Hi, we need our own sewer inspection crawler: a tethered camera tractor that drives into a pipe from a manhole and sends back pictures. It's for the drain survey crews who already run our reel and control case, usually two people and a van. I expect 50 a year. Build cost should stay under €15,000 each, and I can find €10,000 for tooling in total.

It has to work in pipes from 150 to 800 mm, and steer on a flat floor in the big ones. The lens should sit within 15 mm of the pipe's middle in anything from 150 to 500 mm. Crews can change the height at the manhole; nobody needs that mid-run. The camera must look square at any point of the wall and a little backwards, and get round a joint in 12 seconds. Big pipes need extra light. I want 8 m/min even in the smallest pipe, with 200 m of tether dragging at about 80 N. Set up for a 150 mm pipe it must be under 650 mm long, or it won't turn in the manhole. In its heaviest form, 25 kg at most. It lives in sewage and grit, so IP68 at 1 bar, and in big-pipe form it should survive a flat 300 mm drop.

It plugs into what we have: isolated 110 V DC, 200 W at the crawler, 200 m of tether with 0.75 mm² power cores, an RS-485 pair and an analogue PAL video pair, eight contacts in all. The tether is also the rescue line, so allow 1,000 N of pull. Crews lower the machine on a two-leg sling with end rings of 8 mm wire. Either leg may take 200 N, upwards or forwards.

## Design

**What the pipes ask for**

The 150 mm pipe sets the cross-section. I keep 4 mm for dirt and rough walls, so everything used there must lie inside a 146 mm circle. The larger pipes call for a camera that can be raised, and flat floors set the drive torque. At 200 m the tether pulls with 80 N, which is a question of grip as much as of motors.

**One chassis, two sets of wheels**

One set of wheels can't serve both ends of the range. I use six small wheels, about 105 mm across, whose rubber shoulders follow the pipe wall. For large pipes, four 220 mm pneumatic wheels bolt over the outer small ones, with two M5 screws each. Exchanging all the wheels would expose the axle ends to grit at every change.

The body is brass. Grip comes from weight, and an aluminium body of the same shape would weigh under a third as much. At about 15 kg on small wheels, 80 N needs a friction coefficient of 80/147 = 0.54. At 20 kg on large wheels it needs 0.41. Covers, rims and the head's housings are aluminium, which keeps the total below 25 kg.

**Two motors in a 56 mm body**

Steering needs one motor a side. Bearings, seals and hubs fill the width from 26 to 70 mm off the centre plane, so the body can't grow. Two 32 mm motors side by side need 64 mm, more than the body's full 56 mm. They therefore lie end to end, each pointing at its own side's middle axle. A 2:1 bevel pair turns that axle. Gears of 40 teeth and idlers of 52, module 1.25, carry the drive to the outer axles, 115 mm away.

Each motor gives 4.8 N m at 59 rpm, so each side has about 9 N m at 29.5 rpm after losses, and 14 N m at peak. Turning on the spot is the hardest duty. A side can't use more torque than its two large tyres grip. With 49 N on each wheel and friction of 0.6 they slip at 2 × 29.4 × 0.11 = 6.5 N m, within the rated torque. On dry concrete, at a friction of 1, they slip at 10.8 N m, which is covered by the peak rating only.

If one outer axle takes a whole side's peak, its gear teeth carry 14/0.025 = 560 N. That is about 144 MPa in tempered 42CrMo4, which needs no hardening after hobbing.

**Axles sized for the drop**

A 300 mm fall of 20 kg is 59 J. If the tyres give 20 mm, each wheel sees 2 × 59/(4 × 0.02) = 1.5 kN. The wheel's middle is 106.5 mm out, while the two taper bearings' middles are at 32 and 45.5 mm. The outer bearing therefore takes at most 5.5 times the wheel load, 8.3 kN against a static rating of 17.5 kN. The axle's 11.9 mm hexagon, 46.5 mm inboard of the load, reaches about 400 MPa. That rules out soft stainless, so the axles are tempered 420 with a yield near 600 MPa. The M5 screw in each hub then sees 69/0.0118 = 5.8 kN. In A4-70 its thread yields at 6.4 kN, but its countersunk head is good for only 80% of that, so it needs a stronger grade.

**Camera height set at the manhole**

A motorised lift would add a drive, a sensor and another sealed shaft for something that nobody changes mid-run. The cost aim decides for a lift set by hand. It is a parallelogram with 210 mm levers, a brass arm in the middle and two steel links outside, and it keeps the camera level. Longer levers would reach higher but add directly to the folded length.

The lift swings 50° and raises the lens by 210 × sin 50° = 161 mm. Two slotted stays lock it under M6 screws. Some 3 kg on the levers makes 6.2 N m. Just above the folded position the stays work at only 8.7 mm of leverage, so each must hold about 360 N. A screw tightened to 5 N m clamps with about 4 kN, and two faces at a friction of 0.15 hold 1.2 kN. The drop's 300 m/s² loads each stay of the raised lift with 3 × 300 × 0.135/(2 × 0.0194) = 3.1 kN, so the clamps slip and the stays still need a positive lock.

Folded, the lines of arm and link are only 8 mm apart, too close to resist a knock under the head. A 10 mm spigot on the carrier then stands in a socket in the deck and takes it.

**A head that never unwinds**

Roll and pan together reach the whole wall. A roll that stops after one turn needs no slip ring, but the operator would have to wind it back at joint after joint. I use a 12-way capsule slip ring inside the hollow spindle. A 13 mm gear motor on each axis gives 40°/s in roll and 36°/s in pan. Pan reaches 120° each way, and a pin in a slot stops it at about 121°. Slip clutches protect the gears when the head is forced.

The head plugs into the carrier and is held by one M30 × 1 union nut. The lamp for large pipes comes off with two screws. The carrier's lid stays on beneath it and keeps the electronics sealed.

**Water, rescue and lowering**

Covers and lids close on O-rings. The axles and roll spindle have pressure seals with two opposed lips, rated for 10 bar, and the pan trunnions have X-rings behind a grit lip. Body and head are charged with dry gas to 0.5 bar, so a leak shows on a pressure sensor. That gas pushes on a side cover with at most 300 × 70 × 0.05 = 1.05 kN, or 130 N on each of eight M4 screws.

The rescue pull goes into a shackle on a swinging brass tail block, not into the socket. At 1,000 N the lug's root bends at 1,000 × 6/192 = 31 MPa; brass yields above 120. The sling's rings go onto two 5 mm stainless hooks. A hook's neck is about 6.3 mm wide, and 200 N forwards, 12.6 mm above it, puts some 80 MPa into it, against a yield of 205.

**Power and leads**

The tether's power cores have 9.3 ohm over 200 m, so 200 W arrives at 89 V and 2.2 A. A bought isolated converter takes 43 to 154 V and makes 48 V. There are no brakes. When the crawler is wound back without power, a resistor takes what the motors generate.

Tether wires enter through the hollow tail trunnions and run in ducts past the bevel gears. One sealed lead lies in a groove under the arm. The camera's wires pass through the lower pan trunnion.

**Making fifty a year**

Body, arm, covers and head are milled from stock. Castings would use up the tooling money and still need every seal face and bore machined. Milling asks for rounded inside corners and reachable pockets. Links, stays, hooks and guards are laser-cut sheet. Axles, hubs and rims are turned. The small tyres are moulded onto their hubs and need the one real tool. Large tyres, motors, bevel gears, bearings, seals and camera are bought.

**Assembly and service**

Each side cover carries its axles, gears, guard and motor, and is finished on the bench. The body first gets its tail, arm, carrier and links. Then both side modules slide in, and three lids close it with the circuit boards on them. The head follows as a unit, and the wheels go on last. A worn axle seal comes out from outside once its wheel is off; a worn drive gear means unplugging that side's motor under a belly lid, then taking off its wheels and cover.

**Check against the brief**

- 150 mm pipe: met. Everything lies within 72.9 mm of the axle line, against the pipe's 75 mm radius.
- 800 mm pipe: it drives there, but the lens stays about 100 mm below the middle.
- Lens within 15 mm of the middle, 150 to 500 mm: met. The worst case is about 9 mm high, at 150 mm.
- View and joint time: met, 120° of pan and 9 s a turn.
- Speed: met, 8.7 m/min in the smallest pipe, where the small wheels roll on their shoulders at a radius of about 47 mm. The drag takes only 1.9 of the 9 N m a side.
- Steering and 80 N of drag: torque is enough; grip in wet pipes is to be tested.
- Length: met, 577 mm at most over the camera and the shackle, without the tether's plug, which has 89 mm behind the tail block and is to be measured.
- Mass: met at an estimated 20 kg, to be weighed.
- Supply: met, 200 W at 89 V. Whether your plug fits the M16 socket is still to be asked.
- IP68 at 1 bar, the 1,000 N pull and the sling loads: sized for, to be tested.
- 300 mm drop: missed, until the stays and hub screws are changed.
- Sewage: open. Ammonia can crack bare brass, and brass corrodes aluminium beside it; the brass needs a tough insulating coat, such as epoxy, wherever sewage reaches it.
- Safe lowering on the sling: missed. A ring can slip off its hook.
- Extra light: fitted; brightness to be tested.
- Cost and tooling: not costed; parts and mould must be quoted before release. The hand-set lift, milling from stock, bought tyres and a single mould serve them.

The hooks in the model that follows have no gate, so a ring can slip off when a sling leg goes slack, and the crawler can fall on someone in the manhole. Before it is released for building, each hook needs a gate that shuts its mouth and that the crew can open from the street. Its pivot, its spring and a release that grit can't jam have still to be worked out, and so has its room: the mouth is 8.8 mm high and leaves the 8 mm wire only 0.8 mm, so a gate that folds into it needs a larger mouth, and the hook's strength has to be worked out again. The gate must then be tried with your sling.

A weak spot still open: without power only the tether holds the crawler on a slope. Does your reel lock when the power fails? If not, the motors need brakes that can be released for winding back.

design.py (build123d, millimetres) builds the pieces and their assembly, and ends with product, the parts list, where each made piece names the folder of its shop programs. Its other words: bodies: what moves as one, the first standing still; joins: how the copies of a body hold; joints: a tree, each at 0 in the pose drawn; stops: copies that meet at the end of a range; loops: pins that close a linkage; couples: gears, screws, belts and cables; rolls: how it runs on the floor; cables: drawn only; order: each copy with the way it comes from, and how far; show: about six seconds of the product at work; along: threaded on before the wire is fixed; yearly: how many are made in a year; spec: the ratings, loads, sizes and flows of such a product; drives: what moves each axis; tools: tool points with their payload. Part 1 of 4:

FILE: design.py
"""Tethered sewer inspection crawler: three driven axles a side, hand-set lift, roll-and-pan camera head, lamp."""

import math

from build123d import *


# x runs along the axles to the crawler's left, y to its rear, z up.

# ---- Shop standards
PITCH = {1.6: 0.35, 2: 0.4, 2.5: 0.45, 3: 0.5, 4: 0.7, 5: 0.8, 6: 1}
CLEAR = {1.6: 1.8, 2: 2.2, 2.5: 2.9, 3: 3.4, 4: 4.5, 5: 5.5, 6: 6.4}
CAP_HEAD = {1.6: (3, 1.5), 2: (3.8, 1.5), 2.5: (4.5, 2), 3: (5.5, 2.5), 4: (7, 3), 5: (8.5, 4)}  # ISO 4762: head, key
BUTTON_HEAD = {2.5: (4.7, 1.4, 1.5), 5: (9.5, 2.75, 3)}  # ISO 7380: head, height, key
SUNK_HEAD = {2: (4.48, 1.3), 3: (6.72, 2), 4: (8.96, 2.5), 5: (11.2, 3), 6: (13.44, 4)}  # ISO 10642: head, key
COUNTERBORE = {1.6: 3.2, 2: 4.2, 2.5: 5.4, 3: 6, 4: 8}
FINE = 1  # pitch of the M8 and M30 fine threads
LEAD = 0.4  # lead-in chamfer
PRESS, RUN = 0.03, 0.04  # on the shaft: over size to press, under size to run
HEX_PLAY = 0.1  # off the flats of a milled hexagon, so that every broached bore goes on
DRAW = 0.4  # left under a washer, so that its screw clamps the hub and not the shaft
GRIP, BEARING_GRIP = 0.02, 0.01  # under size, in the seat of a dowel and of a ball bearing
CORD, GROOVE_W, GROOVE_DEPTH, GROOVE_OUT = 1.5, 2, 1.15, 2.25  # O-rings; the groove's middle lies this far outside the room it seals

# ---- Chassis; y and z from the middle axle
AXLE_Z, AXLE_PITCH = 110, 115
BODY_X, COVER_T, COVER_EDGE_R = 28, 12, 6
NOSE_Y, DECK_Z, TAIL_Y = -149, 39, 192
HUMP_Z, HUMP_BEVEL = 68, 5.5  # the bevels keep the hump inside a 146 mm bore
NOSE_CORNERS = [(NOSE_Y, -DECK_Z, 18), (NOSE_Y, 22, 25), (-141.5, DECK_Z, 6.5)]
TAIL_CORNERS = [(TAIL_Y, 17, 14), (TAIL_Y, -2, 14), (142, -DECK_Z, 20)]
BODY_SIDE = [*NOSE_CORNERS, (-16, DECK_Z, 6), (-6, 59, 10), (60, 59, 40), (95, HUMP_Z, 40), (140, HUMP_Z, 14), *TAIL_CORNERS]
COVER_SIDE = [*NOSE_CORNERS, (-24, DECK_Z, 12), (-6, 53, 20), (50, 61, 80), (148, 61, 14), *TAIL_CORNERS]
ROOM_SIDE = [(-142, -27, 24), (147, -27, 22), (147, 48, 4.5), (137, 48, 4.5), (137, 27, 6), (-142, 27, 24)]
IDLER_ROOM_R, IDLER_ROOM_X, WIRE_WAY_R, WIRE_WAY_X = 34.5, 19, 8.5, 21
PASSAGE_Y = 158  # the tether's wires cross to the middle here, behind the gear guards
DUCT, DUCT_WALL, DUCT_Y, BELLY_DUCT_Y = (10, 7), 0.8, (-24, 106), (-24, 24)  # trunking that takes the leads past the bevels
BRAKE_RESISTOR = (24, 60, 1)
CONVERTER, CONVERTER_Y, CONVERTER_LID_Y, CONVERTER_SPACER = (22.8, 38.7, 7.2), 11.5, 76, (2.7, 5, 4)  # lies on the front belly lid, under its board
CONVERTER_PINS = {1: (-8.25, -2.75, 0, 2.75, 8.25), -1: (-8, -2.75, 2.75, 8)}  # across its input end and its output end
CONVERTER_PIN_ROWS, CONVERTER_NOTCH, CONVERTER_PLUG = 36.4, (-5, 8, 20), (0, -22)  # the board's notch clears the foot of the left motor's saddle
COVER_SCREWS = [(-137, 28), (-137, -28), (0, 34), (0, -34), (124, 38), (137, -31), (160, 27), (164, -9)]
COVER_SCREW_SINK = 4.5
COVER_DOWELS = [(-16, -34), (100, 34)]
NOSE_PAD_W, NOSE_PAD_Y, NOSE_PAD_Z, NOSE_PAD_LEAN, NOSE_PAD_L, NOSE_HOLE_X = 35, -144.5, 27.5, 25, 15, 10.5
DECK_HOLE = (17, -134)  # tapped for an attachment's cable clip
CHANNEL_X, CHANNEL_STEP_Y, CHANNEL_END_Y = 20.5, 104, 126
LID_W, LID_L, LID_T, LID_Y, HATCH_W, HATCH_L, HATCH_R = 51, 102, 2.5, 73, 30, 86, 4.5
LID_SCREWS = [(side * 21.3, y) for side in (-1, 1) for y in (-44, -14, 45)]
LID_PILOT, LID_BOSS = 2, 3.5
PCB_T = 1.6
BODY_BOARD, BODY_BOARD_HOLES = (28, 80), [(x, y) for x in (-10.5, 10.5) for y in (-36, 36)]
POWER_PLUGS = {"supply": (3.6, 36), "brake": (-3.6, 36), "right": (0, 29.4), "left": (0, -35), "link": (-10.6, -4.4)}
CONTROL_PLUGS = {"link": (0, -16.5), "head": (0, -23.5), "tether": (0, -30)}
BODY_VALVE_Y, BODY_VALVE_SINK, VALVE_SINK_D = 5, 6.5, 18
VALVE_THREAD, VALVE_CAP_Z = (7.7, 0.8), 6.5  # 8V1, for a tyre pump
HOOK_T, HOOK_SPACER = 5, (4.3, 8, 5)  # the hooks stand off the covers, so that a ring of 8 mm wire goes round them
# The crawler hangs tail down by 56 to 96 degrees. The lip curls back under the ring, and keeps it until the pull leans 130 degrees forward of upright.
HOOK_SIDE = [(-63, -20.5, 5.4), (-52, -20.5, 5.4), (-52, -12, 10), (-54.2, 0, 45), (-51.4, 17.5, 45), (-39, 38, 10), (-39, 49.5, 6), (-66.5, 49.5, 7), (-66.5, 33, 5.5), (-57.3, 33, 1.5), (-61.5, 38, 4.2),
             (-61.5, 44, 4.2), (-50.3, 44, 4.2), (-50.3, 24.2, 10), (-63, 24.2, 2.5), (-63, 12, 10), (-60.8, 0, 45), (-63, -12, 10)]
HOOK_SCOOP_AT, HOOK_SCOOP_D, HOOK_SCOOP_DEPTH = (-61, 37), 28, 4.5  # the cover is scooped out under the hook, where the ring goes in
HOOK_SCREWS = [(-AXLE_PITCH / 2, z) for z in (-15, 15)]  # between the small wheels

# ---- Tail
TAIL_PIVOT = (178, 9)
TAIL_W, TAIL_H, TAIL_L, TAIL_BEVEL, TAIL_KNUCKLE_R, TAIL_SWING = 29, 28, 40, 3, 12.3, 90
TAIL_SLOT_X, TAIL_RECESS_X, TAIL_RECESS_Y, TAIL_RECESS_Z = 15, 12.5, 151, 30
TRUNNION_D, TRUNNION_BORE, TRUNNION_L, TRUNNION_RINGS, TAIL_WIRE_HOLE = 14, 9, 13, (3, 10), 10  # one O-ring in the body, one in the block
LUG_Y, LUG_Z, LUG_R, LUG_T = 30, 20, 6, 8
SOCKET_THREAD, SOCKET_PITCH = 16, 1.5  # eight-pole panel socket with an M16 x 1.5 neck

# ---- Drive; x from the centre plane
GEAR_M, AXLE_TEETH, IDLER_TEETH, GEAR_X, GEAR_W, BACKLASH = 1.25, 40, 52, 19.5, 8, 0.08
BEVEL_M, BEVEL_TEETH, BEVEL_FACE, BEVEL_WEB, BEVEL_HUB, APEX_X = 1.5, (16, 32), 9, 12, 26, 2.2
GEAR_HEX, WHEEL_HEX, WHEEL_SEAT_X, AXLE_SCREW_DEPTH = 14, 12, 60, 10
GEAR_WASHER, WASHER_T, GEAR_WASHER_SINK, GEAR_RECESS = 20, 3, 2.4, 36  # the recess takes the inner bearing's cone
AXLE_BEARING, AXLE_CUP_W, AXLE_BEARING_X, AXLE_SPACER_D = (20, 37, 12), 9, (26, 39.5), 28  # two 32904 taper roller bearings, back to back
AXLE_SEAL, AXLE_SEAL_X = (25, 38, 5), 51.9
BORE_CLIP = (2, 1.5, 3.5, 5.4)  # DIN 472, 38: groove over the bore, thickness, width, lug
BOSS_D, BOSS_WEB, BOSS_X = 44, 33, 59.5  # the covers' bosses reach into the hubs
IDLER_BUSH, IDLER_PIN_D, IDLER_PIN_L = (10, 14, 8), 8, 7.5
MOTOR_D, MOTOR_FACE, MOTOR_GEARBOX, MOTOR_L, MOTOR_PILOT, MOTOR_PCD, MOTOR_SHAFT, MOTOR_SHAFT_L, MOTOR_FLAT = 32, 38, 36, 100, 16, 26, 8, 14, 1
PINION_D, PINION_TOE, PINION_WINDOW = 26, 16.7, (14.5, 25.5)
PINION_BEARING, PINION_BEARING_Y, NOSE_BEARING, NOSE_BEARING_Y, NOSE_PIN_L = (15, 28, 7), 26.5, (8, 12, 8), 5.5, 18  # 6902 and HK0808
BRACKET_BACK, BRACKET_Z, BRACKET_LEG_X, FOOT_W, SADDLE_T, SADDLE_SCREWS = -16, 18.3, 10, 9, 3.5, [(-12.5, -14.5), (-12.5, 14.5)]
POST_Y, POST_Z, POST_X, POST_PILOT, POST_BORE, SADDLE_Y, GUARD_SPACER = 25, 22, 18.5, 6.5, 4.2, 90, (4.3, 8, 10)
GUARD_T, GUARD_BEND_Y, GUARD_FLANGE, GUARD_SLOT = 1, 142.5, (-4, 22, 10), 16  # flange: from, to, height

# ---- Wheels
HUB_X, HUB_FACE_X, HUB_D, HUB_FLANGE, HUB_ROOM, SPIGOT_D, SPIGOT_L, WHEEL_PCD, HUB_PIN_HOLE = 42.5, 66, 56, 63, 46, 18, 4, 32, 3
HUB_WASHER, SPIGOT_CHAMFER = 14.8, 1  # the washer is sunk, so that the spigots clear a 146 mm bore
SMALL_R, SMALL_CROWN, SMALL_BALL = 50, 10, 70.5  # the shoulders of a pair of small wheels lie on one ball, which rolls in a 150 mm pipe
KNOBS, KNOB_D, KNOB_H, KNOB_TOP, KNOB_ROOT, CROWN_TILT, SHOULDER_TILTS = 24, 10, 2.3, 5.8, 1.5, 14, (50, 56)
TYRE_X, TYRE_R, TYRE_W, BEAD_D, BEAD_W = 106.5, 110, 65, 100, 48  # 2.50-4
LUGS, LUG_DEPTH, LUG_GAP, RIB_W, TYRE_BEADS = 44, 3.5, 3.4, 5, [(TYRE_R - 1, 0), (81.5, 32.3), (66, 29.5)]
RIM_D, RIM_LIP, DISH_Z, DISH_D, DISH_T, RIM_WALL, RIM_BOSS, RIM_PILOT = 120, 3, 8.5, 70, 5, 3.5, 44, 3
ADAPTER_D, ADAPTER_T = 121, 6
RIM_SCREW_ANGLES, WHEEL_SCREW_ANGLES = (30, 150, 210, 330), (90, 270)
VALVE_R, VALVE_Z, VALVE_HOLE = 35, -3, 11
WHEEL_SPIN = {1: (45, 0, 180), -1: (0, 0, 135)}  # where each side's valves stand, in whole teeth

# ---- Lift
LINK_L, LIFT, LIFT_LOW, LIFT_HIGH = 210, 36, 0, 50
LINK_FOOT, ARM_FOOT, STAY_FOOT = (53, 48), (112, 56), (94, 48)
LINK_W, LINK_T, LINK_X, LINK_BELLY, LINK_NOTCH = 16, 5, 31, 9, 91
ARM_H, ARM_X, ARM_FOOT_X, ARM_RAMP, ARM_WEB, ARM_GROOVE = 20, 16, 13, (45, 62), 3, 7
ARM_POCKETS, ARM_POCKET_W, ARM_STRIP, ARM_STRIP_SCREWS = ((68, 135), (160, 190)), 23, (57, 199, 27, 1), (62, 139.5, 194.5)
CLAMP_AT, STAY_T, STAY_W, STAY_HEAD, STAY_EYE, STAY_PIN = (149, -3), 4, 12.5, 16, 16, 8
COLLAR_D, COLLAR_H, SLEEVE_D, SLEEVE_SINK, CLAMP_D, CLAMP_SINK = 15, 4.5, 8, 8.5, 9, 3.5
PIVOT_BUSH, BUSH_FLANGE = (8, 10, 5.5, 15), 1  # bore, outside, length, flange
ARM_SLEEVE_L, ARM_SLEEVE_END, ARM_SLEEVE_THREAD, SIDE_PLAY = 10.5, (7, 9), 7.2, 0.1  # journal; pressed end: diameter, length
LINK_PIN_END, LINK_PIN_FLANGE = (14, 7), 16  # pressed end: diameter, length
# Folded, the levers lie nearly in line. A catch spigot behind the carrier's neck then stands in a socket in the deck, and takes a knock under the head off the pivots
CATCH_BACK, CATCH_D, CATCH_L, CATCH_PLAY = 25.5, 10, 7.5, 0.3
GLAND_LEAN, GLAND_BACK, GLAND_SINK_D = NOSE_PAD_LEAN, 23, 17

# ---- Carrier and lamp; from the links' upper pivot
CARRIER_X, CARRIER_FRONT, CARRIER_REAR, CARRIER_LOW, CARRIER_TOP, CARRIER_BEVELS, CARRIER_SLOT_Y = 30, -15, 66, -8, 17.5, (5.5, 4), 37
ARM_PIVOT = (ARM_FOOT[0] - LINK_FOOT[0], ARM_FOOT[1] - LINK_FOOT[1])
NECK_R, NECK_REAR, ROLL_Z = 22, 6, -35.5
PIVOT_SINK, SIDE_SCREW, SIDE_SCREW_SINK = (12, 3), (28, 0), 3.2  # round the arm's pivot screws; a screw on the left keeps an accessory's thread clean
FRONT_SCREW = (24, 7)  # and so does one in the front face
CARRIER_ROOM, CARRIER_GLAND_Z, CARRIER_WIRE_HOLE, CARRIER_WIRE_Y, LAMP_SCREW = (9, -8, 29, -1.5), 6, 6, 1.6, (21, 12)  # half width, front, rear, floor
CARRIER_LID, CARRIER_LID_PILOT, CARRIER_LID_SCREWS = (24.5, -13, 35), 2.5, [(x, y) for x in (-20.5, 20.5) for y in (-7, 30.5)]  # half width, front, rear
LAMP_SOCKET, LAMP_SOCKET_Y, LAMP_PLUG_NOSE = 10, 2, (6.5, 3)
JUNCTION, JUNCTION_Y, JUNCTION_HOLES, JUNCTION_PLUGS = (16, 24), 16, [(0, 9), (5, -9)], [(0, 3.6), (0, -2), (-3, -7.8)]  # plugs: lead, head, lamp
LAMP_X, LAMP_FRONT, LAMP_REAR, LAMP_LOW, LAMP_TOP, LAMP_TAIL_X, LAMP_TAIL_Z = 45, -34, 48, 2.5, 51, 29.5, 8
LAMP_CORNERS, LAMP_EYE, LAMP_BORE, LAMP_DEPTH, LAMP_SEAT_X, LAMP_SIDE_LEAD = (7, 21), (21.5, 26.5), 35.5, 20, 14, 1
LAMP_GLASS, BEZEL_T, BEZEL_IN, BEZEL_WINDOW = (40, 3), 3, 1.3, 35
BEZEL_SCREWS = [(-38.5, 9), (38.5, 9), (0, 43)]
LAMP_BOARD_D, LAMP_BOARD_HOLE = 34.5, 14
LAMP_WIRE_HOLE, LAMP_ROOM, LAMP_ROOM_H = 14, (13, -8, 12), 33  # half width, front, rear
GASKET_T, GASKET_ROOM = 1.5, 1.2  # each glass floats between two gaskets

# ---- Head; z forward from the fork's back, y along the pan axis
HEAD_GAP, ROLL, PAN, PAN_RANGE = 21, 24, -57, 120
FORK_X, FORK_BASE, FORK_BEVEL, CHEEK_X, CHEEK_IN, CHEEK_ROOT, SEAT_Y, PAN_Z = 37.5, 38, 2.5, 34, 27, 4.2, 32.5, 93
DOME_R = math.hypot(CHEEK_X, SEAT_Y)
SCALLOP_R, SCALLOP_DEPTH, SCALLOP_LEAN = 35, 7, 41
VALVE_RECESS_D, VALVE_RECESS_X, VALVE_RECESS_Z = 29, 28.5, 16
CHEEK_SCREW_R, CHEEK_SCREW_SEAT = 29.5, 1.5
CHEEK_SCREWS = [(side * x, z) for side in (-1, 1) for x, z in ((24, 6), (CHEEK_SCREW_R, 41), (CHEEK_SCREW_R, 79), (CHEEK_SCREW_R / 2**0.5, PAN_Z + CHEEK_SCREW_R / 2**0.5))]
FORK_ROOM, CHEEK_ROOMS = (14, 6.5, 35), ((23.5, 6), (18.5, 8.5), (13.5, 10.5), (7.5, 12.5))  # half width, back, front; half width, depth
HEAD_M, HEAD_GEAR_W, HEAD_BACKLASH, PINION_TEETH, ROLL_TEETH, PAN_TEETH = 0.5, 3.5, 0.05, 18, (32, 64), (88, 72)
ROLL_LEAN, PAN_LEAN, MOUNT_Z, MOUNT_T, MOUNT_SCREW_X, MOUNT_SCREW_Z, HALL_R = 10, 15, 15, 3.5, 18, 22, 12.5
HEAD_MOTOR_D, HEAD_MOTOR_L, HEAD_MOTOR_PILOT, HEAD_MOTOR_PCD, HEAD_MOTOR_SHAFT = 13, 44, 5, 9.5, 3
PINION_HUB, PAN_WIRE_HOLE, PAN_STOP_PIN, PAN_DOWEL, HALL_HOLE = 7.4, 7, 3, 2.5, 4.05
HEAD_PIN = (3, 3.4, 4, 4.6)  # pressed end and journal: diameter, length
ROLL_BEARING, ROLL_BEARING_Z, ROLL_SEAL, ROLL_SEAL_Z = (20, 32, 7), (-9.5, 1.5), (22, 32, 5), -14.5  # 6804
ROLL_CLIP = (19, 1.2, 2.6, 4)  # DIN 471 20 x 1.2
ROLL_SEAL_CLIP = (1.7, 1.2, 3.2, 4.8)  # DIN 472, 32
ROLL_GEAR_BOSS, ROLL_GEAR_KEY = 23.5, (1.5, 4)  # a round key lies half in the gear and half in the spindle
ROLL_SPIGOT, ROLL_FLANGE, ROLL_FLANGE_T, ROLL_RING_Z, ROLL_NECK, ROLL_NECK_Z = 38, 62, 7, 3.5, 36, -17
ROLL_SCREWS = [(x, y) for x in (-21.5, 21.5) for y in (-12.5, 12.5)]
SPINDLE_END, SPINDLE_SEAT, SPINDLE_PILOT, SPINDLE_RING_Z, SPINDLE_FLANGE = -34.5, -31, 18, -32.6, 27
SPINDLE_LUG, LUG_PLAY = (5, 17), 0.1  # width, reach; it enters its slot before the nut takes hold, and fixes the zero of the roll
NUT_T, NUT_Z, NUT_THREAD, NUT_END, NECK_THREAD = 3.2, -17.4, 30, -28, 8.5  # a union nut draws the spindle's flange onto its seat, at 20 N m
NUT_AF, NUT_CORNERS, NUT_SKIRT, NUT_FRONT = 41, 44, 36.8, -7.5  # its hexagon reaches over the roll housing's neck, and takes an ordinary spanner
NUT_LOCK, NUT_LOCK_Y = (4, 6), -10.7  # a brass-tipped set screw under the neck
CONTACTS_D, CONTACT_PADS_L, CONTACT_PINS_L, CONTACT_GAP, CONTACT_RECESS = 10, 4, 2.8, 0.3, 0.7  # the head's connector
CONTACT_KEY, CONTACT_KEY_ANGLES = 2.5, (225, 315)  # two round ribs on each half, which goes into its seat one way only
SLIP_RING, SPINDLE_BORE, MAGNET_HOLE = (12.5, 20), 8, (3.05, 2)
PAN_BEARING, PAN_BEARING_Y, PAN_SHOULDER, TRUNNION_SINK = (17, 23, 4), 30.1, 19, 3.2  # 6703
PAN_SCREW_R, PAN_DOWEL_R, PAN_STOP_R, PAN_STOP, PAN_STOP_DEPTHS = 5.4, 5, 14.5, 120.5, (2.6, 2)  # in the cheek, in the gear
PAN_GLAND, PAN_LIP, X_CORD, BACKUP_T = 20.1, 0.6, 1.78, 0.5  # an X-ring runs on each trunnion, behind a lip that keeps grit out
PAN_GLAND_LEAD, PAN_GLAND_ANGLE = 0.9, 20  # the X-ring's lead-in (ISO 3601-2), wider at its mouth than the free ring
PAN_MAGNET = (15, 20, 3)
HEAD_BOARD, HEAD_BOARD_WING, HEAD_BOARD_AT, HEAD_BOARD_HOLES = (21.5, 53), (11.5, 10.5), (-12.25, 54), [(1, -15), (1, 16)]
HEAD_PLUGS = {"slip ring": (3.5, -23), "pan": (7.6, -12.5), "home": (7.6, -3.9), "roll": (7.6, 6), "camera": (-5.3, 23), "LEDs": (3.7, 23)}

# ---- Camera barrel; z forward from the pan axis
BARREL_D, BARREL_FLAT, BARREL_REAR, BARREL_FRONT, BARREL_ROOM = 79, 26.7, -31, 38, (31, 21)
BARREL_SCREWS = [(x, y) for x in (-28.4, 28.4) for y in (-22.8, 22.8)]
BARREL_RIB, BARREL_GROOVE = (17, 9), 8.4  # takes the trunnions' screws: half height of the room there, half length; the leads pass in the groove
FACE_Z, FACE_R, FACE_SCREW_Z, CAP_D, CAP_T, CAP_SCREW_T, CAP_CHAMFER, END_PILOT = 52, 56.5, 42, 78, 8, 4, 2, 1.5
LENS_D, LENS_MOUTH, LENS_Z, WINDOW, WINDOW_GROOVE = 25.5, 36.5, 43, (33, 3), 29.5
KEEPER_D, KEEPER_BORE, KEEPER_T, KEEPER_POCKET, KEEPER_EAR, KEEPER_SCREW = 37, 27, 1.5, 2, 3.2, (18.3, 8)  # the ring that holds the window, sunk clear of the LED board
LEDS, LED_PORT, LED_HOLE = [(x, y) for x in (-19.6, 19.6) for y in (-16.2, 16.2)], 9.5, 7.5
LASERS, LASER_PORT, LASER_D, PORT_Z = [(-26.3, 0), (26.3, 0)], 7.5, 6, 42
LED_BOARD_HOLES = [(x, y) for x in (-26, 26) for y in (-9, 9)]
LED_PLUG, LASER_PLUG = (0, -17.2), (10.5, -16.5)
CAMERA, CAMERA_REAR, CRADLE_T, CRADLE_H, CRADLE_L, CRADLE_BEND, CRADLE_HOLE_X = (34, 32, 46), -24, 1.5, 24, 29.5, 1.5, 9
CAMERA_HOLES, CAMERA_SCREW_HOLE = [(-7, -6), (7, -6)], 2.4

# ---- Worked out
COVER_X = BODY_X + COVER_T
TRUNNION_Y = BARREL_FLAT - TRUNNION_SINK
PAN_GEAR_Y = PAN_BEARING_Y + PAN_BEARING[2] + 0.3
TRUNNION_END_Y = PAN_GEAR_Y + HEAD_GEAR_W
PAN_GLAND_MOUTH = PAN_GLAND + 2 * PAN_GLAND_LEAD * math.tan(math.radians(PAN_GLAND_ANGLE))
FACE_BACK_Z = BARREL_FRONT - END_PILOT
WINDOW_Z = FACE_BACK_Z + KEEPER_POCKET
KEEPER_SCREWS = [(i * KEEPER_SCREW[0], k * KEEPER_SCREW[1]) for i in (-1, 1) for k in (-1, 1)]
GLASS_POCKET = LAMP_GLASS[1] + 2 * GASKET_ROOM
SLEEVE_L = SLEEVE_SINK + LINK_X + LINK_T + SIDE_PLAY - CARRIER_X
AXLE_SHOULDER_X = AXLE_BEARING_X[1] + AXLE_BEARING[2]
AXLE_END_X = HUB_FACE_X + SPIGOT_L - WASHER_T - DRAW
GUARD_X = POST_X - GUARD_T
BRACKET_Y = MOTOR_FACE - SADDLE_T
ROLL_GEAR_Z = MOUNT_Z - 1 - HEAD_GEAR_W
ROLL_CLIP_Z = ROLL_BEARING_Z[1] + ROLL_BEARING[2]
PADS_BACK_Z = SPINDLE_END + CONTACT_RECESS + CONTACT_PADS_L
PINS_BACK_Z = SPINDLE_END - CONTACT_GAP - CONTACT_PINS_L
CATCH_Y = LINK_FOOT[0] - LINK_L + CATCH_BACK
CONVERTER_ROOM = LID_BOSS + CONVERTER_SPACER[2]


def polar(r, angle):
    return r * math.cos(math.radians(angle)), r * math.sin(math.radians(angle))


def stay_line(lift):
    """Length and slope of the line from a stay's foot to its clamp screw."""
    ahead, up, _ = Vector(CLAMP_AT).rotate(Axis.Z, lift)
    ahead, up = ahead + STAY_FOOT[0] - ARM_FOOT[0], up + ARM_FOOT[1] - STAY_FOOT[1]
    return math.hypot(ahead, up), math.degrees(math.atan2(up, ahead))


IDLER_HOLES = (14, [polar(19, 60 * k) for k in range(6)])
MOTOR_SCREWS = [polar(MOTOR_PCD / 2, 45 + 90 * k) for k in range(4)]
ROLL_IDLER_AT = polar(HEAD_M * sum(ROLL_TEETH) / 2, ROLL_LEAN - 90)
ROLL_MOTOR_AT = polar(HEAD_M * (sum(ROLL_TEETH) + ROLL_TEETH[0] + PINION_TEETH) / 2, ROLL_LEAN - 90)
PAN_IDLER_Z = PAN_Z - HEAD_M * sum(PAN_TEETH) / 2
PAN_MOTOR_X, PAN_MOTOR_BACK = polar(HEAD_M * (PAN_TEETH[0] + PINION_TEETH) / 2, 90 - PAN_LEAN)
PAN_MOTOR_Z = PAN_IDLER_Z - PAN_MOTOR_BACK


# ---------------------------------------------------------------- Sketches and features that many pieces share

UP, DOWN = (0, 0, 1), (0, 0, -1)
ON_BASE = (Align.CENTER, Align.CENTER, Align.MIN)


def facing(point, way):
    """The place of a hole's mouth or a screw's seat on a face that looks that way."""
    return Location(Plane(origin=point, z_dir=way))


def outline(*corners):
    """A closed outline through (x, y) or (x, y, corner radius)."""
    with BuildSketch() as sketch:
        Polygon(*[corner[:2] for corner in corners], align=None)
        for x, y, radius in (corner for corner in corners if len(corner) == 3):
            fillet(sketch.vertices().sort_by_distance((x, y, 0))[0], radius)
    return sketch.sketch


def mirrored(*half):
    """An outline that is symmetric about its x axis, from the corners above it."""
    return outline(*half, *[(c[0], -c[1], *c[2:]) for c in reversed(half)])


def pocket(half, front, rear, radius):
    return outline((-half, front, radius), (half, front, radius), (half, rear, radius), (-half, rear, radius))


def disc(d):
    with BuildSketch() as sketch:
        Circle(d / 2)
    return sketch.sketch


def hexagon(across):
    with BuildSketch() as sketch:
        RegularPolygon(across / 2, 6, major_radius=False)
    return sketch.sketch


def grown(shape, by):
    """An outline moved outward all round."""
    return Face(shape.face().outer_wire().offset_2d(by))


def half_section(*corners):
    """The half section of a round piece through (diameter, z) or (diameter, z, chamfer)."""
    points, cut_points = [Vector(corner[0] / 2, corner[1]) for corner in corners], []
    for k, (point, corner) in enumerate(zip(points, corners)):
        neighbours = (points[k - 1], points[(k + 1) % len(points)])
        cut_points += [point + (other - point).normalized() * corner[2] for other in neighbours] if len(corner) == 3 else [point]
    with BuildSketch(Plane.XZ) as sketch:
        Polygon(*cut_points, align=None)
    return sketch.sketch


def drilled(*steps, lead=0):
    """A stepped hole, (diameter, depth) by (diameter, depth), as a solid below z = 0."""
    corners, top = [(0, 0)], 0
    for d, depth in steps:
        corners += [(d + 2 * lead, 0), (d, -lead)] if lead and not top else [(d, top)]
        corners.append((d, top := -depth))
    with BuildPart() as hole:
        revolve(half_section(*corners, (0, top)), Axis.Z)
    return hole.part


def tapped(d, depth, *above, lead=0):
    """A blind tapped hole, drilled two pitches deeper than its thread."""
    return drilled(*above, (d, depth), (d - PITCH[d], depth + 2 * PITCH[d]), lead=lead)


def countersunk(d, depth):
    """A clearance hole for an ISO 10642 screw."""
    return drilled((CLEAR[d], depth), lead=(SUNK_HEAD[d][0] - CLEAR[d]) / 2)


def cut(tool, *places):
    with Locations(*places):
        add(tool, mode=Mode.SUBTRACT)


def ring_groove(room):
    """The O-ring groove that runs round a room."""
    return grown(room, GROOVE_OUT + GROOVE_W / 2) - grown(room, GROOVE_OUT - GROOVE_W / 2)


def shaft_groove(d, z, fit=-RUN):
    """Corners of an O-ring groove in a shaft that enters a bore of d, in rising z."""
    root = d - 2 * GROOVE_DEPTH
    return [(d + fit, z - GROOVE_W / 2), (root, z - GROOVE_W / 2), (root, z + GROOVE_W / 2), (d + fit, z + GROOVE_W / 2)]


def tooth_gap(module, teeth, backlash):
    """The gap between two 20 degree involute teeth, on the x axis."""
    pressure, pitch = math.radians(20), module * teeth / 2
    base, root, top = pitch * math.cos(pressure), pitch - 1.25 * module, pitch + 1.3 * module

    def flank(r, side):
        roll = math.acos(min(base / r, 1))
        half = (math.pi * module / 2 + backlash) / (2 * pitch) + math.tan(roll) - roll - math.tan(pressure) + pressure
        return r * math.cos(half), side * r * math.sin(half)

    start = max(base, root + 0.3 * module)
    floor = flank(start, 1)[1] * root / start - 0.2 * module
    with BuildSketch() as gap:
        with BuildLine():
            for side in (-1, 1):
                ThreePointArc(flank(start, side), flank((start + top) / 2, side), flank(top, side))
            Polyline(flank(start, -1), flank(root + 0.25 * module, -1), (root, -floor), (root, floor), flank(root + 0.25 * module, 1), flank(start, 1))
            Line(flank(top, -1), flank(top, 1))
        make_face()
    return gap.sketch


def cut_teeth(module, teeth, backlash, z, width):
    """Spur teeth in a blank, one of them on the x axis."""
    gap = tooth_gap(module, teeth, backlash)
    extrude([Pos(0, 0, z) * Rot(0, 0, (k + 0.5) * 360 / teeth) * gap.face() for k in range(teeth)], width, dir=UP, mode=Mode.SUBTRACT)


def tip_diameter(module, teeth):
    return module * (teeth + 2)


def cut_hexagon(across, z, length):
    extrude(Plane.XY.offset(z) * hexagon(across), length, mode=Mode.SUBTRACT)


def cut_socket(key, z, depth):
    """A hexagon socket in a screw's head."""
    extrude(Plane.XY.offset(z) * hexagon(key), -depth, mode=Mode.SUBTRACT)


def side_room():
    """All that the side O-ring encloses: the motor room, the idlers and the way to the tail."""
    with BuildSketch() as room:
        add(outline(*ROOM_SIDE))
        smooth = room.vertices()
        with Locations((-AXLE_PITCH / 2, 0), (AXLE_PITCH / 2, 0)):
            Circle(IDLER_ROOM_R)
        add(wire_way())
        fillet([v for v in room.vertices() if v.X < TAIL_PIVOT[0] - 1 and min(v.distance(s) for s in smooth) > 0.1], 5)
    return room.sketch


def wire_way():
    with BuildSketch() as way:
        with Locations((TAIL_PIVOT[0] - 25, TAIL_PIVOT[1])):
            SlotCenterToCenter(50, 2 * WIRE_WAY_R)
    return way.sketch


def hatch():
    with BuildSketch() as opening:
        RectangleRounded(HATCH_W, HATCH_L, HATCH_R)
    return opening.sketch


def carrier_room():
    return pocket(*CARRIER_ROOM[:3], 5)


def lid_seat():
    return pocket(LAMP_SEAT_X, *CARRIER_ROOM[1:3], 5)


def lamp_room():
    return pocket(*LAMP_ROOM, 4.5)


def lamp_front(inset=0):
    x, low, top = LAMP_X - inset, LAMP_LOW + inset, LAMP_TOP - inset
    small, large = (r - inset for r in LAMP_CORNERS)
    return outline((-x, low, small), (x, low, small), (x, top, large), (-x, top, large))


def cheek_room(half):
    """The room under a cheek cover: round about the pan axis, its rear corners cut off for the screws."""
    narrow, back = FORK_ROOM[0] + 0.5, FORK_ROOM[1]
    rear = [(narrow, back, 3.5), (half, back + (half - narrow) * 7 / 6, 3.5)] if half > narrow else [(half, back, 3.5)]
    with BuildSketch() as room:
        add(outline(*rear, (half, PAN_Z), (-half, PAN_Z), *[(-x, z, r) for x, z, r in reversed(rear)]))
        with Locations((0, PAN_Z)):
            Circle(half)
    return room.sketch


def barrel_room(inset=0, half=BARREL_ROOM[1]):
    with BuildSketch() as room:
        Circle(BARREL_ROOM[0] - inset)
        Rectangle(BARREL_D, 2 * (half - inset), mode=Mode.INTERSECT)
        fillet(room.vertices().filter_by(lambda v: abs(v.Y) > 1), 4.5)
    return room.sketch


def keeper(more=0):
    with BuildSketch() as plate:
        Circle(KEEPER_D / 2 + more)
        RectangleRounded(*[2 * (half + KEEPER_EAR + more) for half in KEEPER_SCREW], KEEPER_EAR + more)
    return plate.sketch


def spindle_lug(play=0):
    wide, reach = SPINDLE_LUG[0] + play, SPINDLE_LUG[1] + play
    with BuildSketch() as lug:
        with Locations((0, reach / 2)):
            SlotOverall(reach, wide, rotation=90)
    return lug.sketch


def cheek_plane(y):
    """A plane across y, on which a sketch's y is the piece's z."""
    return Plane.XZ.offset(-y)


NECK_FACE = Pos(0, CARRIER_FRONT, ROLL_Z) * Rot(90, 0, 0)
CONTACT_KEYS, ROLL_KEY_AT = [polar(CONTACTS_D / 2, angle) for angle in CONTACT_KEY_ANGLES], (-ROLL_BEARING[0] / 2, 0)
LID_PLACES = [Pos(0, -LID_Y, DECK_Z), Rot(180, 0, 0) * Pos(0, -LID_Y, DECK_Z), Rot(0, 180, 0) * Pos(0, -CONVERTER_LID_Y, DECK_Z)]
NOSE_PAD = Plane(origin=(0, NOSE_PAD_Y, NOSE_PAD_Z), x_dir=(1, 0, 0), z_dir=(0, *polar(1, 180 - NOSE_PAD_LEAN)))
GLAND_SEAT = facing(Vector(0, *ARM_FOOT) + Vector(0, *polar(GLAND_BACK, -GLAND_LEAN)), (0, *polar(1, 180 - GLAND_LEAN)))
JUNCTION_FLOOR = Pos(0, JUNCTION_Y, CARRIER_ROOM[3])
LAMP_FACET = math.degrees(math.atan2(LAMP_X - LAMP_TAIL_X, LAMP_REAR))
LAMP_SIDE_HOLES = [facing((side * (LAMP_X - inward), back, LAMP_EYE[1]), (side * back, inward, 0)) for side in (-1, 1) for back, inward in [polar(20, LAMP_FACET)]]
LAMP_BOARD_SCREWS = [facing((side * LAMP_EYE[0] + k * LAMP_BOARD_HOLE, LAMP_FRONT + LAMP_DEPTH + PCB_T, LAMP_EYE[1]), (0, -1, 0)) for side in (-1, 1) for k in (-1, 1)]
SCALLOPS = {side: Pos(side * FORK_X, 0, FORK_BASE) * Rot(0, -side * SCALLOP_LEAN, 0) * Pos(side * (SCALLOP_R - SCALLOP_DEPTH), 0, 0) for side in (-1, 1)}


# ---------------------------------------------------------------- Chassis


def make_body():
    tail_floor, tail_wall, throat = TAIL_PIVOT[1] - TAIL_H / 2, TAIL_PIVOT[0] - TAIL_H / 2, ARM_FOOT_X + BUSH_FLANGE + SIDE_PLAY
    with BuildPart() as body:
        extrude(Plane.YZ * outline(*BODY_SIDE), BODY_X, both=True)
        extrude(Plane.YZ * outline(*ROOM_SIDE), BODY_X, both=True, mode=Mode.SUBTRACT)
        for side in (-1, 1):
            flank, out = Plane.YZ.offset(side * BODY_X), (side, 0, 0)
            with BuildSketch(flank):
                with Locations((-AXLE_PITCH / 2, 0), (AXLE_PITCH / 2, 0)):
                    Circle(IDLER_ROOM_R)
            extrude(amount=side * (IDLER_ROOM_X - BODY_X), mode=Mode.SUBTRACT)
            extrude(flank * wire_way(), BODY_X - WIRE_WAY_X, dir=(-side, 0, 0), mode=Mode.SUBTRACT)
            extrude(flank * ring_groove(side_room()), GROOVE_DEPTH, dir=(-side, 0, 0), mode=Mode.SUBTRACT)
            cut(tapped(4, 9.5), *[facing((side * BODY_X, *at), out) for at in COVER_SCREWS])
            cut(drilled((4 - GRIP, 6), (3.8, 7), lead=LEAD), *[facing((side * BODY_X, *at), out) for at in COVER_DOWELS])
            cut(drilled((LINK_PIN_END[0], 10), lead=LEAD), facing((side * BODY_X, *LINK_FOOT), out))
            cut(drilled((STAY_PIN - GRIP, 10), lead=LEAD), facing((side * BODY_X, *STAY_FOOT), out))
            cut(drilled((PIVOT_BUSH[1], BODY_X), lead=LEAD), facing((side * BODY_X, *ARM_FOOT), out))
            cut(drilled((TRUNNION_D, WIRE_WAY_X), lead=LEAD), facing((side * WIRE_WAY_X, *TAIL_PIVOT), out))
            bevel = outline((side * BODY_X, HUMP_Z - HUMP_BEVEL), (side * BODY_X, HUMP_Z), (side * (BODY_X - HUMP_BEVEL), HUMP_Z))
            extrude(Plane.XZ * bevel, TAIL_Y, dir=(0, 1, 0), mode=Mode.SUBTRACT)
        extrude(Plane.YZ * Pos(0, TAIL_PIVOT[1]) * mirrored((PASSAGE_Y - 20, WIRE_WAY_R), (PASSAGE_Y, WIRE_WAY_R, 4.5)), BODY_X, both=True, mode=Mode.SUBTRACT)
        # the channel that the lift folds into
        half = [(CHANNEL_X, -30), (CHANNEL_X, CHANNEL_STEP_Y, 3.2), (throat, CHANNEL_STEP_Y), (throat, CHANNEL_END_Y, 3.2)]
        extrude(Plane.XY.offset(DECK_Z) * outline(*half, *[(-c[0], *c[1:]) for c in reversed(half)]), 40, dir=UP, mode=Mode.SUBTRACT)
        cut(drilled((GLAND_SINK_D, 14), (8, 22)), GLAND_SEAT * Pos(0, 0, 14))
        cut(drilled((VALVE_SINK_D, BODY_VALVE_SINK), (8, 14)), (0, BODY_VALVE_Y, DECK_Z))
        cut(drilled((CATCH_D + CATCH_PLAY, CATCH_L), lead=LEAD), (0, CATCH_Y, DECK_Z))
        cut(tapped(4, 5, lead=LEAD), (*DECK_HOLE, DECK_Z))
        # the tail block's slot, whose floor and wall are its stops, and room for the shackle
        for x, y, z, r in ((TAIL_SLOT_X, tail_wall, tail_floor, 3.2), (TAIL_RECESS_X, TAIL_RECESS_Y, TAIL_RECESS_Z, 4.5)):
            extrude(Plane.XZ.offset(-y) * outline((-x, z, r), (x, z, r), (x, 80), (-x, 80)), 50, dir=(0, 1, 0), mode=Mode.SUBTRACT)
        for place in LID_PLACES:
            lid = Plane(place)
            with BuildSketch(lid):
                RectangleRounded(LID_W + 0.2, LID_L + 0.2, 6.1)
            extrude(amount=-LID_T, mode=Mode.SUBTRACT)
            extrude(lid * hatch(), 15, dir=-lid.z_dir, mode=Mode.SUBTRACT)
            extrude(lid.offset(-LID_T) * ring_groove(hatch()), GROOVE_DEPTH, dir=-lid.z_dir, mode=Mode.SUBTRACT)
            cut(tapped(3, 6.3), *[place * Pos(*at, -LID_T) for at in LID_SCREWS])
        # pad for a nose attachment
        with BuildSketch(NOSE_PAD):
            with Locations((0, 4)):
                RectangleRounded(NOSE_PAD_W, NOSE_PAD_L + 8, 3.2)
        extrude(amount=10, mode=Mode.SUBTRACT)
        cut(tapped(4, 5, lead=0.6), *[NOSE_PAD.location * Pos(side * NOSE_HOLE_X, 0) for side in (-1, 1)])
    return body.part


def side_cover(side):
    """A side cover carries its side's whole drive; the left motor lies ahead of the middle axle, the right one behind."""
    out, inward, outer = (side, 0, 0), (-side, 0, 0), side * COVER_T
    boss, bore, (near, far) = BOSS_X - BODY_X, AXLE_BEARING[1] - PRESS, (x - BODY_X for x in AXLE_BEARING_X)
    seal, clip = AXLE_SEAL_X - BODY_X, AXLE_SEAL_X + AXLE_SEAL[2] - BODY_X
    axles = [(k * AXLE_PITCH, 0) for k in (-1, 0, 1)]
    with BuildPart() as cover:
        extrude(Plane.YZ * outline(*COVER_SIDE), COVER_T, dir=out)
        fillet(cover.faces().sort_by(Axis((0, 0, 0), out))[-1].edges(), COVER_EDGE_R)
        rebate = outline((-40, DECK_Z), (LINK_FOOT[0] + 11, DECK_Z, 4.5), (LINK_FOOT[0] + 11, 70), (-40, 70))
        extrude(Plane.YZ * rebate, LINK_X + LINK_T + 0.5 - BODY_X, dir=out, mode=Mode.SUBTRACT)  # room for the link, which lies on the cover when the lift is folded
        cut(drilled((HOOK_SCOOP_D, HOOK_SCOOP_DEPTH)), facing((outer, *HOOK_SCOOP_AT), out))
        cut(tapped(4, 7.1), *[facing((outer, *at), out) for at in HOOK_SCREWS])
        cut(drilled((COUNTERBORE[4], COVER_SCREW_SINK), (CLEAR[4], COVER_T)), *[facing((outer, *at), out) for at in COVER_SCREWS])
        extrude([Plane.YZ.offset(outer) * Pos(*at) * disc(BOSS_D).face() for at in axles], boss - COVER_T, dir=out)
        cut(drilled((bore, near + AXLE_BEARING[2]), (BOSS_WEB, boss), lead=LEAD), *[facing((0, *at), inward) for at in axles])
        cut(drilled((AXLE_SEAL[1], boss - seal), lead=LEAD), *[facing((side * boss, *at), out) for at in axles])
        cut(drilled((bore, seal - far)), *[facing((side * seal, *at), out) for at in axles])
        cut(drilled((AXLE_SEAL[1] + BORE_CLIP[0], BORE_CLIP[1] + 0.1)), *[facing((side * clip, *at), inward) for at in axles])
        cut(drilled((IDLER_PIN_D, IDLER_PIN_L + 0.5), (IDLER_PIN_D - 0.2, IDLER_PIN_L + 1.2), lead=LEAD), *[facing((0, k * AXLE_PITCH / 2, 0), inward) for k in (-1, 1)])
        cut(drilled((4.05, 7), (3.8, 7.7), lead=LEAD), *[facing((0, *at), inward) for at in COVER_DOWELS])
        cut(tapped(4, 8, (POST_PILOT, 2.3)), *[facing((0, -side * POST_Y, k * POST_Z), inward) for k in (-1, 1)])
        cut(tapped(4, 8, (GUARD_SPACER[1] + 0.2, POST_X + GUARD_SPACER[2] - BODY_X)), *[facing((0, i * SADDLE_Y, k * POST_Z), inward) for i in (-1, 1) for k in (-1, 1)])
    return cover.part


def make_left_cover():
    return side_cover(1)


def make_right_cover():
    return side_cover(-1)


def make_lid():
    with BuildPart() as lid:
        with BuildSketch():
            RectangleRounded(LID_W, LID_L, 6)
        extrude(amount=-LID_T)
        extrude(Plane.XY.offset(-LID_T) * grown(hatch(), -0.1), LID_PILOT, dir=DOWN)
        with BuildSketch(Plane.XY.offset(-LID_T - LID_PILOT)):
            with Locations(*BODY_BOARD_HOLES):
                Circle(3)
        extrude(amount=-LID_BOSS)
        cut(tapped(2.5, 5), *[facing((*at, -LID_T - LID_PILOT - LID_BOSS), DOWN) for at in BODY_BOARD_HOLES])
        cut(countersunk(3, LID_T), *LID_SCREWS)
    return lid.part


def hook(side):
    with BuildPart() as plate:
        extrude(outline(*HOOK_SIDE), HOOK_T / 2, both=True)
        cut(countersunk(4, HOOK_T), *[facing((*at, side * HOOK_T / 2), (0, 0, side)) for at in HOOK_SCREWS])
    return plate.part


def make_left_hook():
    return hook(1)


def make_right_hook():
    return hook(-1)


def make_tail_block():
    half, high = TAIL_W / 2, TAIL_H / 2
    with BuildPart() as block:
        with BuildSketch(Plane.XZ.offset(high)) as section:
            Rectangle(TAIL_W, TAIL_H)
            chamfer(section.vertices().group_by(Axis.Y)[0], TAIL_BEVEL)
        extrude(amount=-TAIL_L - high)
        with BuildSketch(Plane.YZ):
            Circle(TAIL_KNUCKLE_R)
            add(outline((0, -TAIL_KNUCKLE_R), (4, -high), (TAIL_L, -high), (TAIL_L, high), (4, high), (0, TAIL_KNUCKLE_R)))
        extrude(amount=half, both=True, mode=Mode.INTERSECT)
        half_lug = [(LUG_R + 3.5, high - 1), (LUG_R + 3.5, high), (LUG_R, high, 3.2), (LUG_R, LUG_Z + LUG_R, 5.5)]
        lug = outline(*[(LUG_Y + side * c[0], *c[1:]) for side in (1, -1) for c in half_lug[::side]])
        extrude(Plane.YZ * lug, LUG_T / 2, both=True)
        cut(drilled((CLEAR[5], LUG_T)), facing((LUG_T / 2, LUG_Y, LUG_Z), (1, 0, 0)))
        cut(drilled((TRUNNION_D, TAIL_W), lead=LEAD), *[facing((side * half, 0, 0), (side, 0, 0)) for side in (-1, 1)])
        cut(drilled((SOCKET_THREAD, 13), (SOCKET_THREAD - SOCKET_PITCH, 18), (TAIL_WIRE_HOLE, TAIL_L)), facing((0, TAIL_L, 0), (0, 1, 0)))
    return block.part


def make_tail_trunnion():
    seat, (in_body, in_block) = WIRE_WAY_X - TAIL_SLOT_X, TRUNNION_RINGS
    with BuildPart() as trunnion:
        revolve(half_section((TRUNNION_BORE, -TRUNNION_L), (TRUNNION_D - RUN, -TRUNNION_L, LEAD), *shaft_groove(TRUNNION_D, -in_block), (TRUNNION_D - RUN, -seat),
                             (TRUNNION_D + PRESS, 0.3 - seat), *shaft_groove(TRUNNION_D, -in_body, PRESS), (TRUNNION_D + PRESS, 0), (16, 0), (16, 1), (TRUNNION_BORE, 1, LEAD)), Axis.Z)
    return trunnion.part

# ---------------------------------------------------------------- Drive


def axle(washer_x):
    """A stub axle, drawn from the crawler's centre plane. A screw in each end clamps gear and hub on their hexagons, and the bearings between them."""
    start, seat, d, track = washer_x + DRAW, AXLE_BEARING_X[0] + DRAW, AXLE_BEARING[0], AXLE_SEAL[0]
    inner, outer = GEAR_HEX + 1.8, WHEEL_HEX + 1.6
    with BuildPart() as shaft:
        revolve(half_section((0, start), (inner, start, 0.8), (inner, seat), (d, seat, 0.5), (d, AXLE_SHOULDER_X), (track, AXLE_SHOULDER_X), (track, WHEEL_SEAT_X - 2), (track - 1.4, WHEEL_SEAT_X),
                             (outer, WHEEL_SEAT_X), (outer, AXLE_END_X, 0.8), (0, AXLE_END_X)), Axis.Z)
        for across, low, high in ((GEAR_HEX, start, seat), (WHEEL_HEX, WHEEL_SEAT_X, AXLE_END_X)):
            extrude(Plane.XY.offset(low) * (disc(track) - hexagon(across - HEX_PLAY)), high - low, mode=Mode.SUBTRACT)
        cut(tapped(5, AXLE_SCREW_DEPTH), facing((0, 0, start), DOWN), facing((0, 0, AXLE_END_X), UP))
    return shaft.part


def make_outer_axle():
    return axle(GEAR_X + GEAR_WASHER_SINK)


def make_middle_axle():
    return axle(APEX_X + BEVEL_WEB)


def make_axle_gear():
    tip, web, pilot, sink = tip_diameter(GEAR_M, AXLE_TEETH), AXLE_BEARING_X[0] - GEAR_X, GEAR_HEX - 0.2, GEAR_WASHER + 0.2
    with BuildPart() as gear:
        revolve(half_section((sink, 0), (tip, 0), (tip, GEAR_W), (GEAR_RECESS, GEAR_W), (GEAR_RECESS, web), (pilot, web, LEAD), (pilot, GEAR_WASHER_SINK), (sink, GEAR_WASHER_SINK)), Axis.Z)
        cut_teeth(GEAR_M, AXLE_TEETH, BACKLASH, 0, GEAR_W)
        cut_hexagon(GEAR_HEX, 0, web)
    return gear.part


def make_idler():
    tip = tip_diameter(GEAR_M, IDLER_TEETH)
    with BuildPart() as gear:
        revolve(half_section((IDLER_BUSH[1], 0), (tip, 0), (tip, GEAR_W), (IDLER_BUSH[1], GEAR_W, LEAD)), Axis.Z)
        cut_teeth(GEAR_M, IDLER_TEETH, BACKLASH, 0, GEAR_W)
        cut(drilled((IDLER_HOLES[0], GEAR_W)), *[(*at, GEAR_W) for at in IDLER_HOLES[1]])
    return gear.part


def make_idler_pin():
    journal, length = IDLER_BUSH[0] - RUN, IDLER_BUSH[2] + 0.4
    with BuildPart() as pin:
        revolve(half_section((0, -length - 1), (13.5, -length - 1, 0.3), (13.5, -length), (journal, -length), (journal, 0), (IDLER_PIN_D + PRESS, 0),
                             (IDLER_PIN_D + PRESS, IDLER_PIN_L, LEAD), (0, IDLER_PIN_L)), Axis.Z)
    return pin.part


def make_motor_bracket():
    """Drawn from the bevels' apex, with the motor on -y. It carries the pinion in a bearing on each side of its teeth."""
    leg, edge, top, (near, far) = BRACKET_LEG_X - APEX_X, GUARD_X - APEX_X, POST_Z + FOOT_W / 2, PINION_WINDOW
    plate, window, back = mirrored((BRACKET_BACK, BRACKET_Z, 3.5), (leg, 16.2, 2.2), (leg, top), (edge, top)), PINION_D / 2 + 0.6, (0, -1, 0)
    with BuildPart() as bracket:
        with BuildSketch(cheek_plane(-far)):
            add(plate)
            Circle(PINION_BEARING[1] / 2 + 2.3)
        extrude(amount=BRACKET_Y - far)
        extrude(cheek_plane(-far) * (plate & mirrored((-8, 19), (0, 19), (6, 12), (6, 9, 6), (8, 5))), far - NOSE_BEARING_Y + 0.5, dir=(0, 1, 0))
        with Locations(*[(leg, -far, k * POST_Z) for k in (-1, 1)]):
            Box(edge - leg, far - POST_Y + FOOT_W / 2, FOOT_W, align=(Align.MIN, Align.MIN, Align.CENTER))
        extrude(Plane.YZ * mirrored((-far, window, 3.2), (-near, window, 3.2)), 20, both=True, mode=Mode.SUBTRACT)
        cut(drilled((PINION_BEARING[1] - BEARING_GRIP, BRACKET_Y - PINION_BEARING_Y), (PINION_D + 0.4, BRACKET_Y - near - 3.2), lead=LEAD), facing((0, -BRACKET_Y, 0), back))
        cut(drilled((NOSE_BEARING[1] - PRESS, near), lead=0.3), facing((0, 0.5 - NOSE_BEARING_Y, 0), (0, 1, 0)))
        cut(drilled((3, BRACKET_Y - far)), *[facing((x, -BRACKET_Y, z), back) for x, z in SADDLE_SCREWS])
        cut(drilled((POST_PILOT, 2.3), (CLEAR[4], edge - leg)), *[facing((edge, -POST_Y, k * POST_Z), (1, 0, 0)) for k in (-1, 1)])
    return bracket.part


def make_motor_saddle():
    """Drawn like the bracket. Its two rails lie along the motor, in thermal paste, and pass its heat to the cover."""
    leg, edge, top, end = BRACKET_LEG_X - APEX_X, GUARD_X - APEX_X, POST_Z + FOOT_W / 2, SADDLE_Y + FOOT_W / 2
    with BuildPart() as saddle:
        extrude(cheek_plane(-BRACKET_Y) * mirrored((BRACKET_BACK, BRACKET_Z, 3.5), (edge, BRACKET_Z)), SADDLE_T)
        extrude(Plane.YZ.offset(leg) * mirrored((-MOTOR_FACE, BRACKET_Z), (FOOT_W - end, BRACKET_Z, 3.2), (FOOT_W - end, top), (-end, top)), edge - leg, dir=(1, 0, 0))
        with BuildSketch(cheek_plane(-MOTOR_FACE)):
            Circle(MOTOR_D / 2 + 0.1)
            Rectangle(MOTOR_D, GUARD_SLOT, align=(Align.MIN, Align.CENTER))
        extrude(amount=end, mode=Mode.SUBTRACT)
        with BuildSketch(cheek_plane(-BRACKET_Y)):  # four lugs enter the bracket and hold the bearing's outer ring
            Rectangle(MOTOR_D, 9)
            Rectangle(9, MOTOR_D)
            Circle((PINION_BEARING[1] - RUN) / 2, mode=Mode.INTERSECT)
            Circle(PINION_BEARING[1] / 2 - 2, mode=Mode.SUBTRACT)
        extrude(amount=PINION_BEARING_Y + PINION_BEARING[2] - BRACKET_Y)
        cut(drilled((MOTOR_PILOT + 0.05, SADDLE_T), lead=LEAD), facing((0, -MOTOR_FACE, 0), (0, -1, 0)))
        cut(countersunk(3, SADDLE_T), *[facing((x, -BRACKET_Y, z), (0, 1, 0)) for x, z in MOTOR_SCREWS])
        cut(drilled((CLEAR[3], SADDLE_T)), *[facing((x, -BRACKET_Y, z), (0, 1, 0)) for x, z in SADDLE_SCREWS])
        cut(drilled((CLEAR[4], edge - leg)), *[facing((edge, -SADDLE_Y, k * POST_Z), (1, 0, 0)) for k in (-1, 1)])
    return saddle.part


def make_bracket_post():
    length, pilot, end = BODY_X - POST_X, POST_PILOT - RUN, -GUARD_T - 2
    with BuildPart() as post:
        revolve(half_section((POST_BORE, end), (pilot, end, 0.3), (pilot, 0), (FOOT_W, 0), (FOOT_W, length), (pilot, length), (pilot, length + 2, 0.3), (POST_BORE, length + 2)), Axis.Z)
    return post.part


def guard_web(side):
    """The flat of a gear guard up to its bend."""
    (front, low, corner), (start, end, _), notch = ROOM_SIDE[0], GUARD_FLANGE, GUARD_BEND_Y - 1.5
    slot = (PINION_WINDOW[1] - 1, MOTOR_FACE + MOTOR_L - 6)
    with BuildSketch() as web:
        add(mirrored((front + 0.7, -low - 0.7, corner), (notch, -low - 0.7, 2)) - outline((notch - 22, low), (notch, low), (notch, start - 3)))
        add(outline((notch - 1, start), (GUARD_BEND_Y, start), (GUARD_BEND_Y, end), (notch - 1, end)))
        Circle(BEVEL_HUB / 2 + 1, mode=Mode.SUBTRACT)
        with Locations((-side * sum(slot) / 2, 0)):
            RectangleRounded(slot[1] - slot[0], GUARD_SLOT, 2, mode=Mode.SUBTRACT)
        with Locations((-AXLE_PITCH, 0), (AXLE_PITCH, 0)):
            Circle(GEAR_WASHER / 2 + 1, mode=Mode.SUBTRACT)
        with Locations((side * AXLE_PITCH / 2, 0)):
            Circle(GUARD_SLOT / 2, mode=Mode.SUBTRACT)
        with Locations(*[(-side * POST_Y, k * POST_Z) for k in (-1, 1)]):
            Circle(POST_PILOT / 2 + 0.15, mode=Mode.SUBTRACT)
        with Locations(*[(i * SADDLE_Y, k * POST_Z) for i in (-1, 1) for k in (-1, 1)]):
            Circle(CLEAR[4] / 2, mode=Mode.SUBTRACT)
    return web.sketch


def gear_guard(side):
    """Parts a side's spur gears and their grease from boards and leads; its flange stands between the rear gear and the tether's wires."""
    (start, end, height), y, t = GUARD_FLANGE, GUARD_BEND_Y, GUARD_T
    section = [(y - 1, 0), (y + 2 * t, 0, 2 * t), (y + 2 * t, side * height), (y + t, side * height), (y + t, side * t, t), (y - 1, side * t)]
    with BuildPart() as guard:
        extrude(guard_web(side), t, dir=(0, 0, side))
        extrude(cheek_plane(start) * outline(*section), end - start, dir=(0, 1, 0))
    return guard.part


def make_left_gear_guard():
    return gear_guard(1)


def make_right_gear_guard():
    return gear_guard(-1)


# ---------------------------------------------------------------- Wheels


def make_hub():
    web, face, pilot, sink = WHEEL_SEAT_X - HUB_X, HUB_FACE_X - HUB_X, WHEEL_HEX - 0.2, HUB_WASHER + 0.2
    end = face + SPIGOT_L
    with BuildPart() as hub:
        revolve(half_section((HUB_ROOM, 0), (HUB_FLANGE, 0), (HUB_FLANGE, 2), (HUB_D, 2), (HUB_D, face, LEAD), (SPIGOT_D - RUN, face), (SPIGOT_D - RUN, end, SPIGOT_CHAMFER),
                             (sink, end), (sink, end - WASHER_T), (pilot, end - WASHER_T), (pilot, web, LEAD), (HUB_ROOM, web)), Axis.Z)
        cut_hexagon(WHEEL_HEX, web, end - web)
        cut(drilled((5, face - web)), *[(*polar(WHEEL_PCD / 2, angle), face) for angle in WHEEL_SCREW_ANGLES])
        cut(drilled((HUB_PIN_HOLE, face - web)), *[(*polar(WHEEL_PCD / 2, angle + 90), face) for angle in WHEEL_SCREW_ANGLES])
    return hub.part


def make_small_tyre():
    middle, crown_r = Pos(0, 0, -HUB_X), SMALL_R - SMALL_CROWN
    crown = middle * Pos(crown_r, 0, math.sqrt((SMALL_BALL - SMALL_CROWN) ** 2 - crown_r**2))
    with BuildPart() as knob:
        Cone(KNOB_D / 2, KNOB_TOP / 2, KNOB_H + KNOB_ROOT, align=ON_BASE)  # tapered to strip from the mould
    rows = [centre * Rot(0, 90 - tilt, 0) * Pos(0, 0, r - KNOB_ROOT) for centre, r, tilt in [(crown, SMALL_CROWN, CROWN_TILT), *[(middle, SMALL_BALL, tilt) for tilt in SHOULDER_TILTS]]]
    with BuildPart() as tyre:
        with BuildSketch(Plane.XZ) as section:
            add(outline((HUB_FLANGE / 2, 0), (SMALL_R, 0), (SMALL_R, 30), (HUB_D / 2, 30), (HUB_D / 2, 2), (HUB_FLANGE / 2, 2)))
            with Locations((0, -HUB_X)):
                Circle(SMALL_BALL, mode=Mode.INTERSECT)
            fillet(section.vertices().group_by(Axis.X)[-1].sort_by(Axis.Y)[-1], SMALL_CROWN)
        revolve(axis=Axis.Z)
        with Locations(*[Rot(0, 0, (k + n / 2 + 0.25) * 360 / KNOBS) * row for n, row in enumerate(rows) for k in range(KNOBS)]):
            add(knob.part)
    return tyre.part
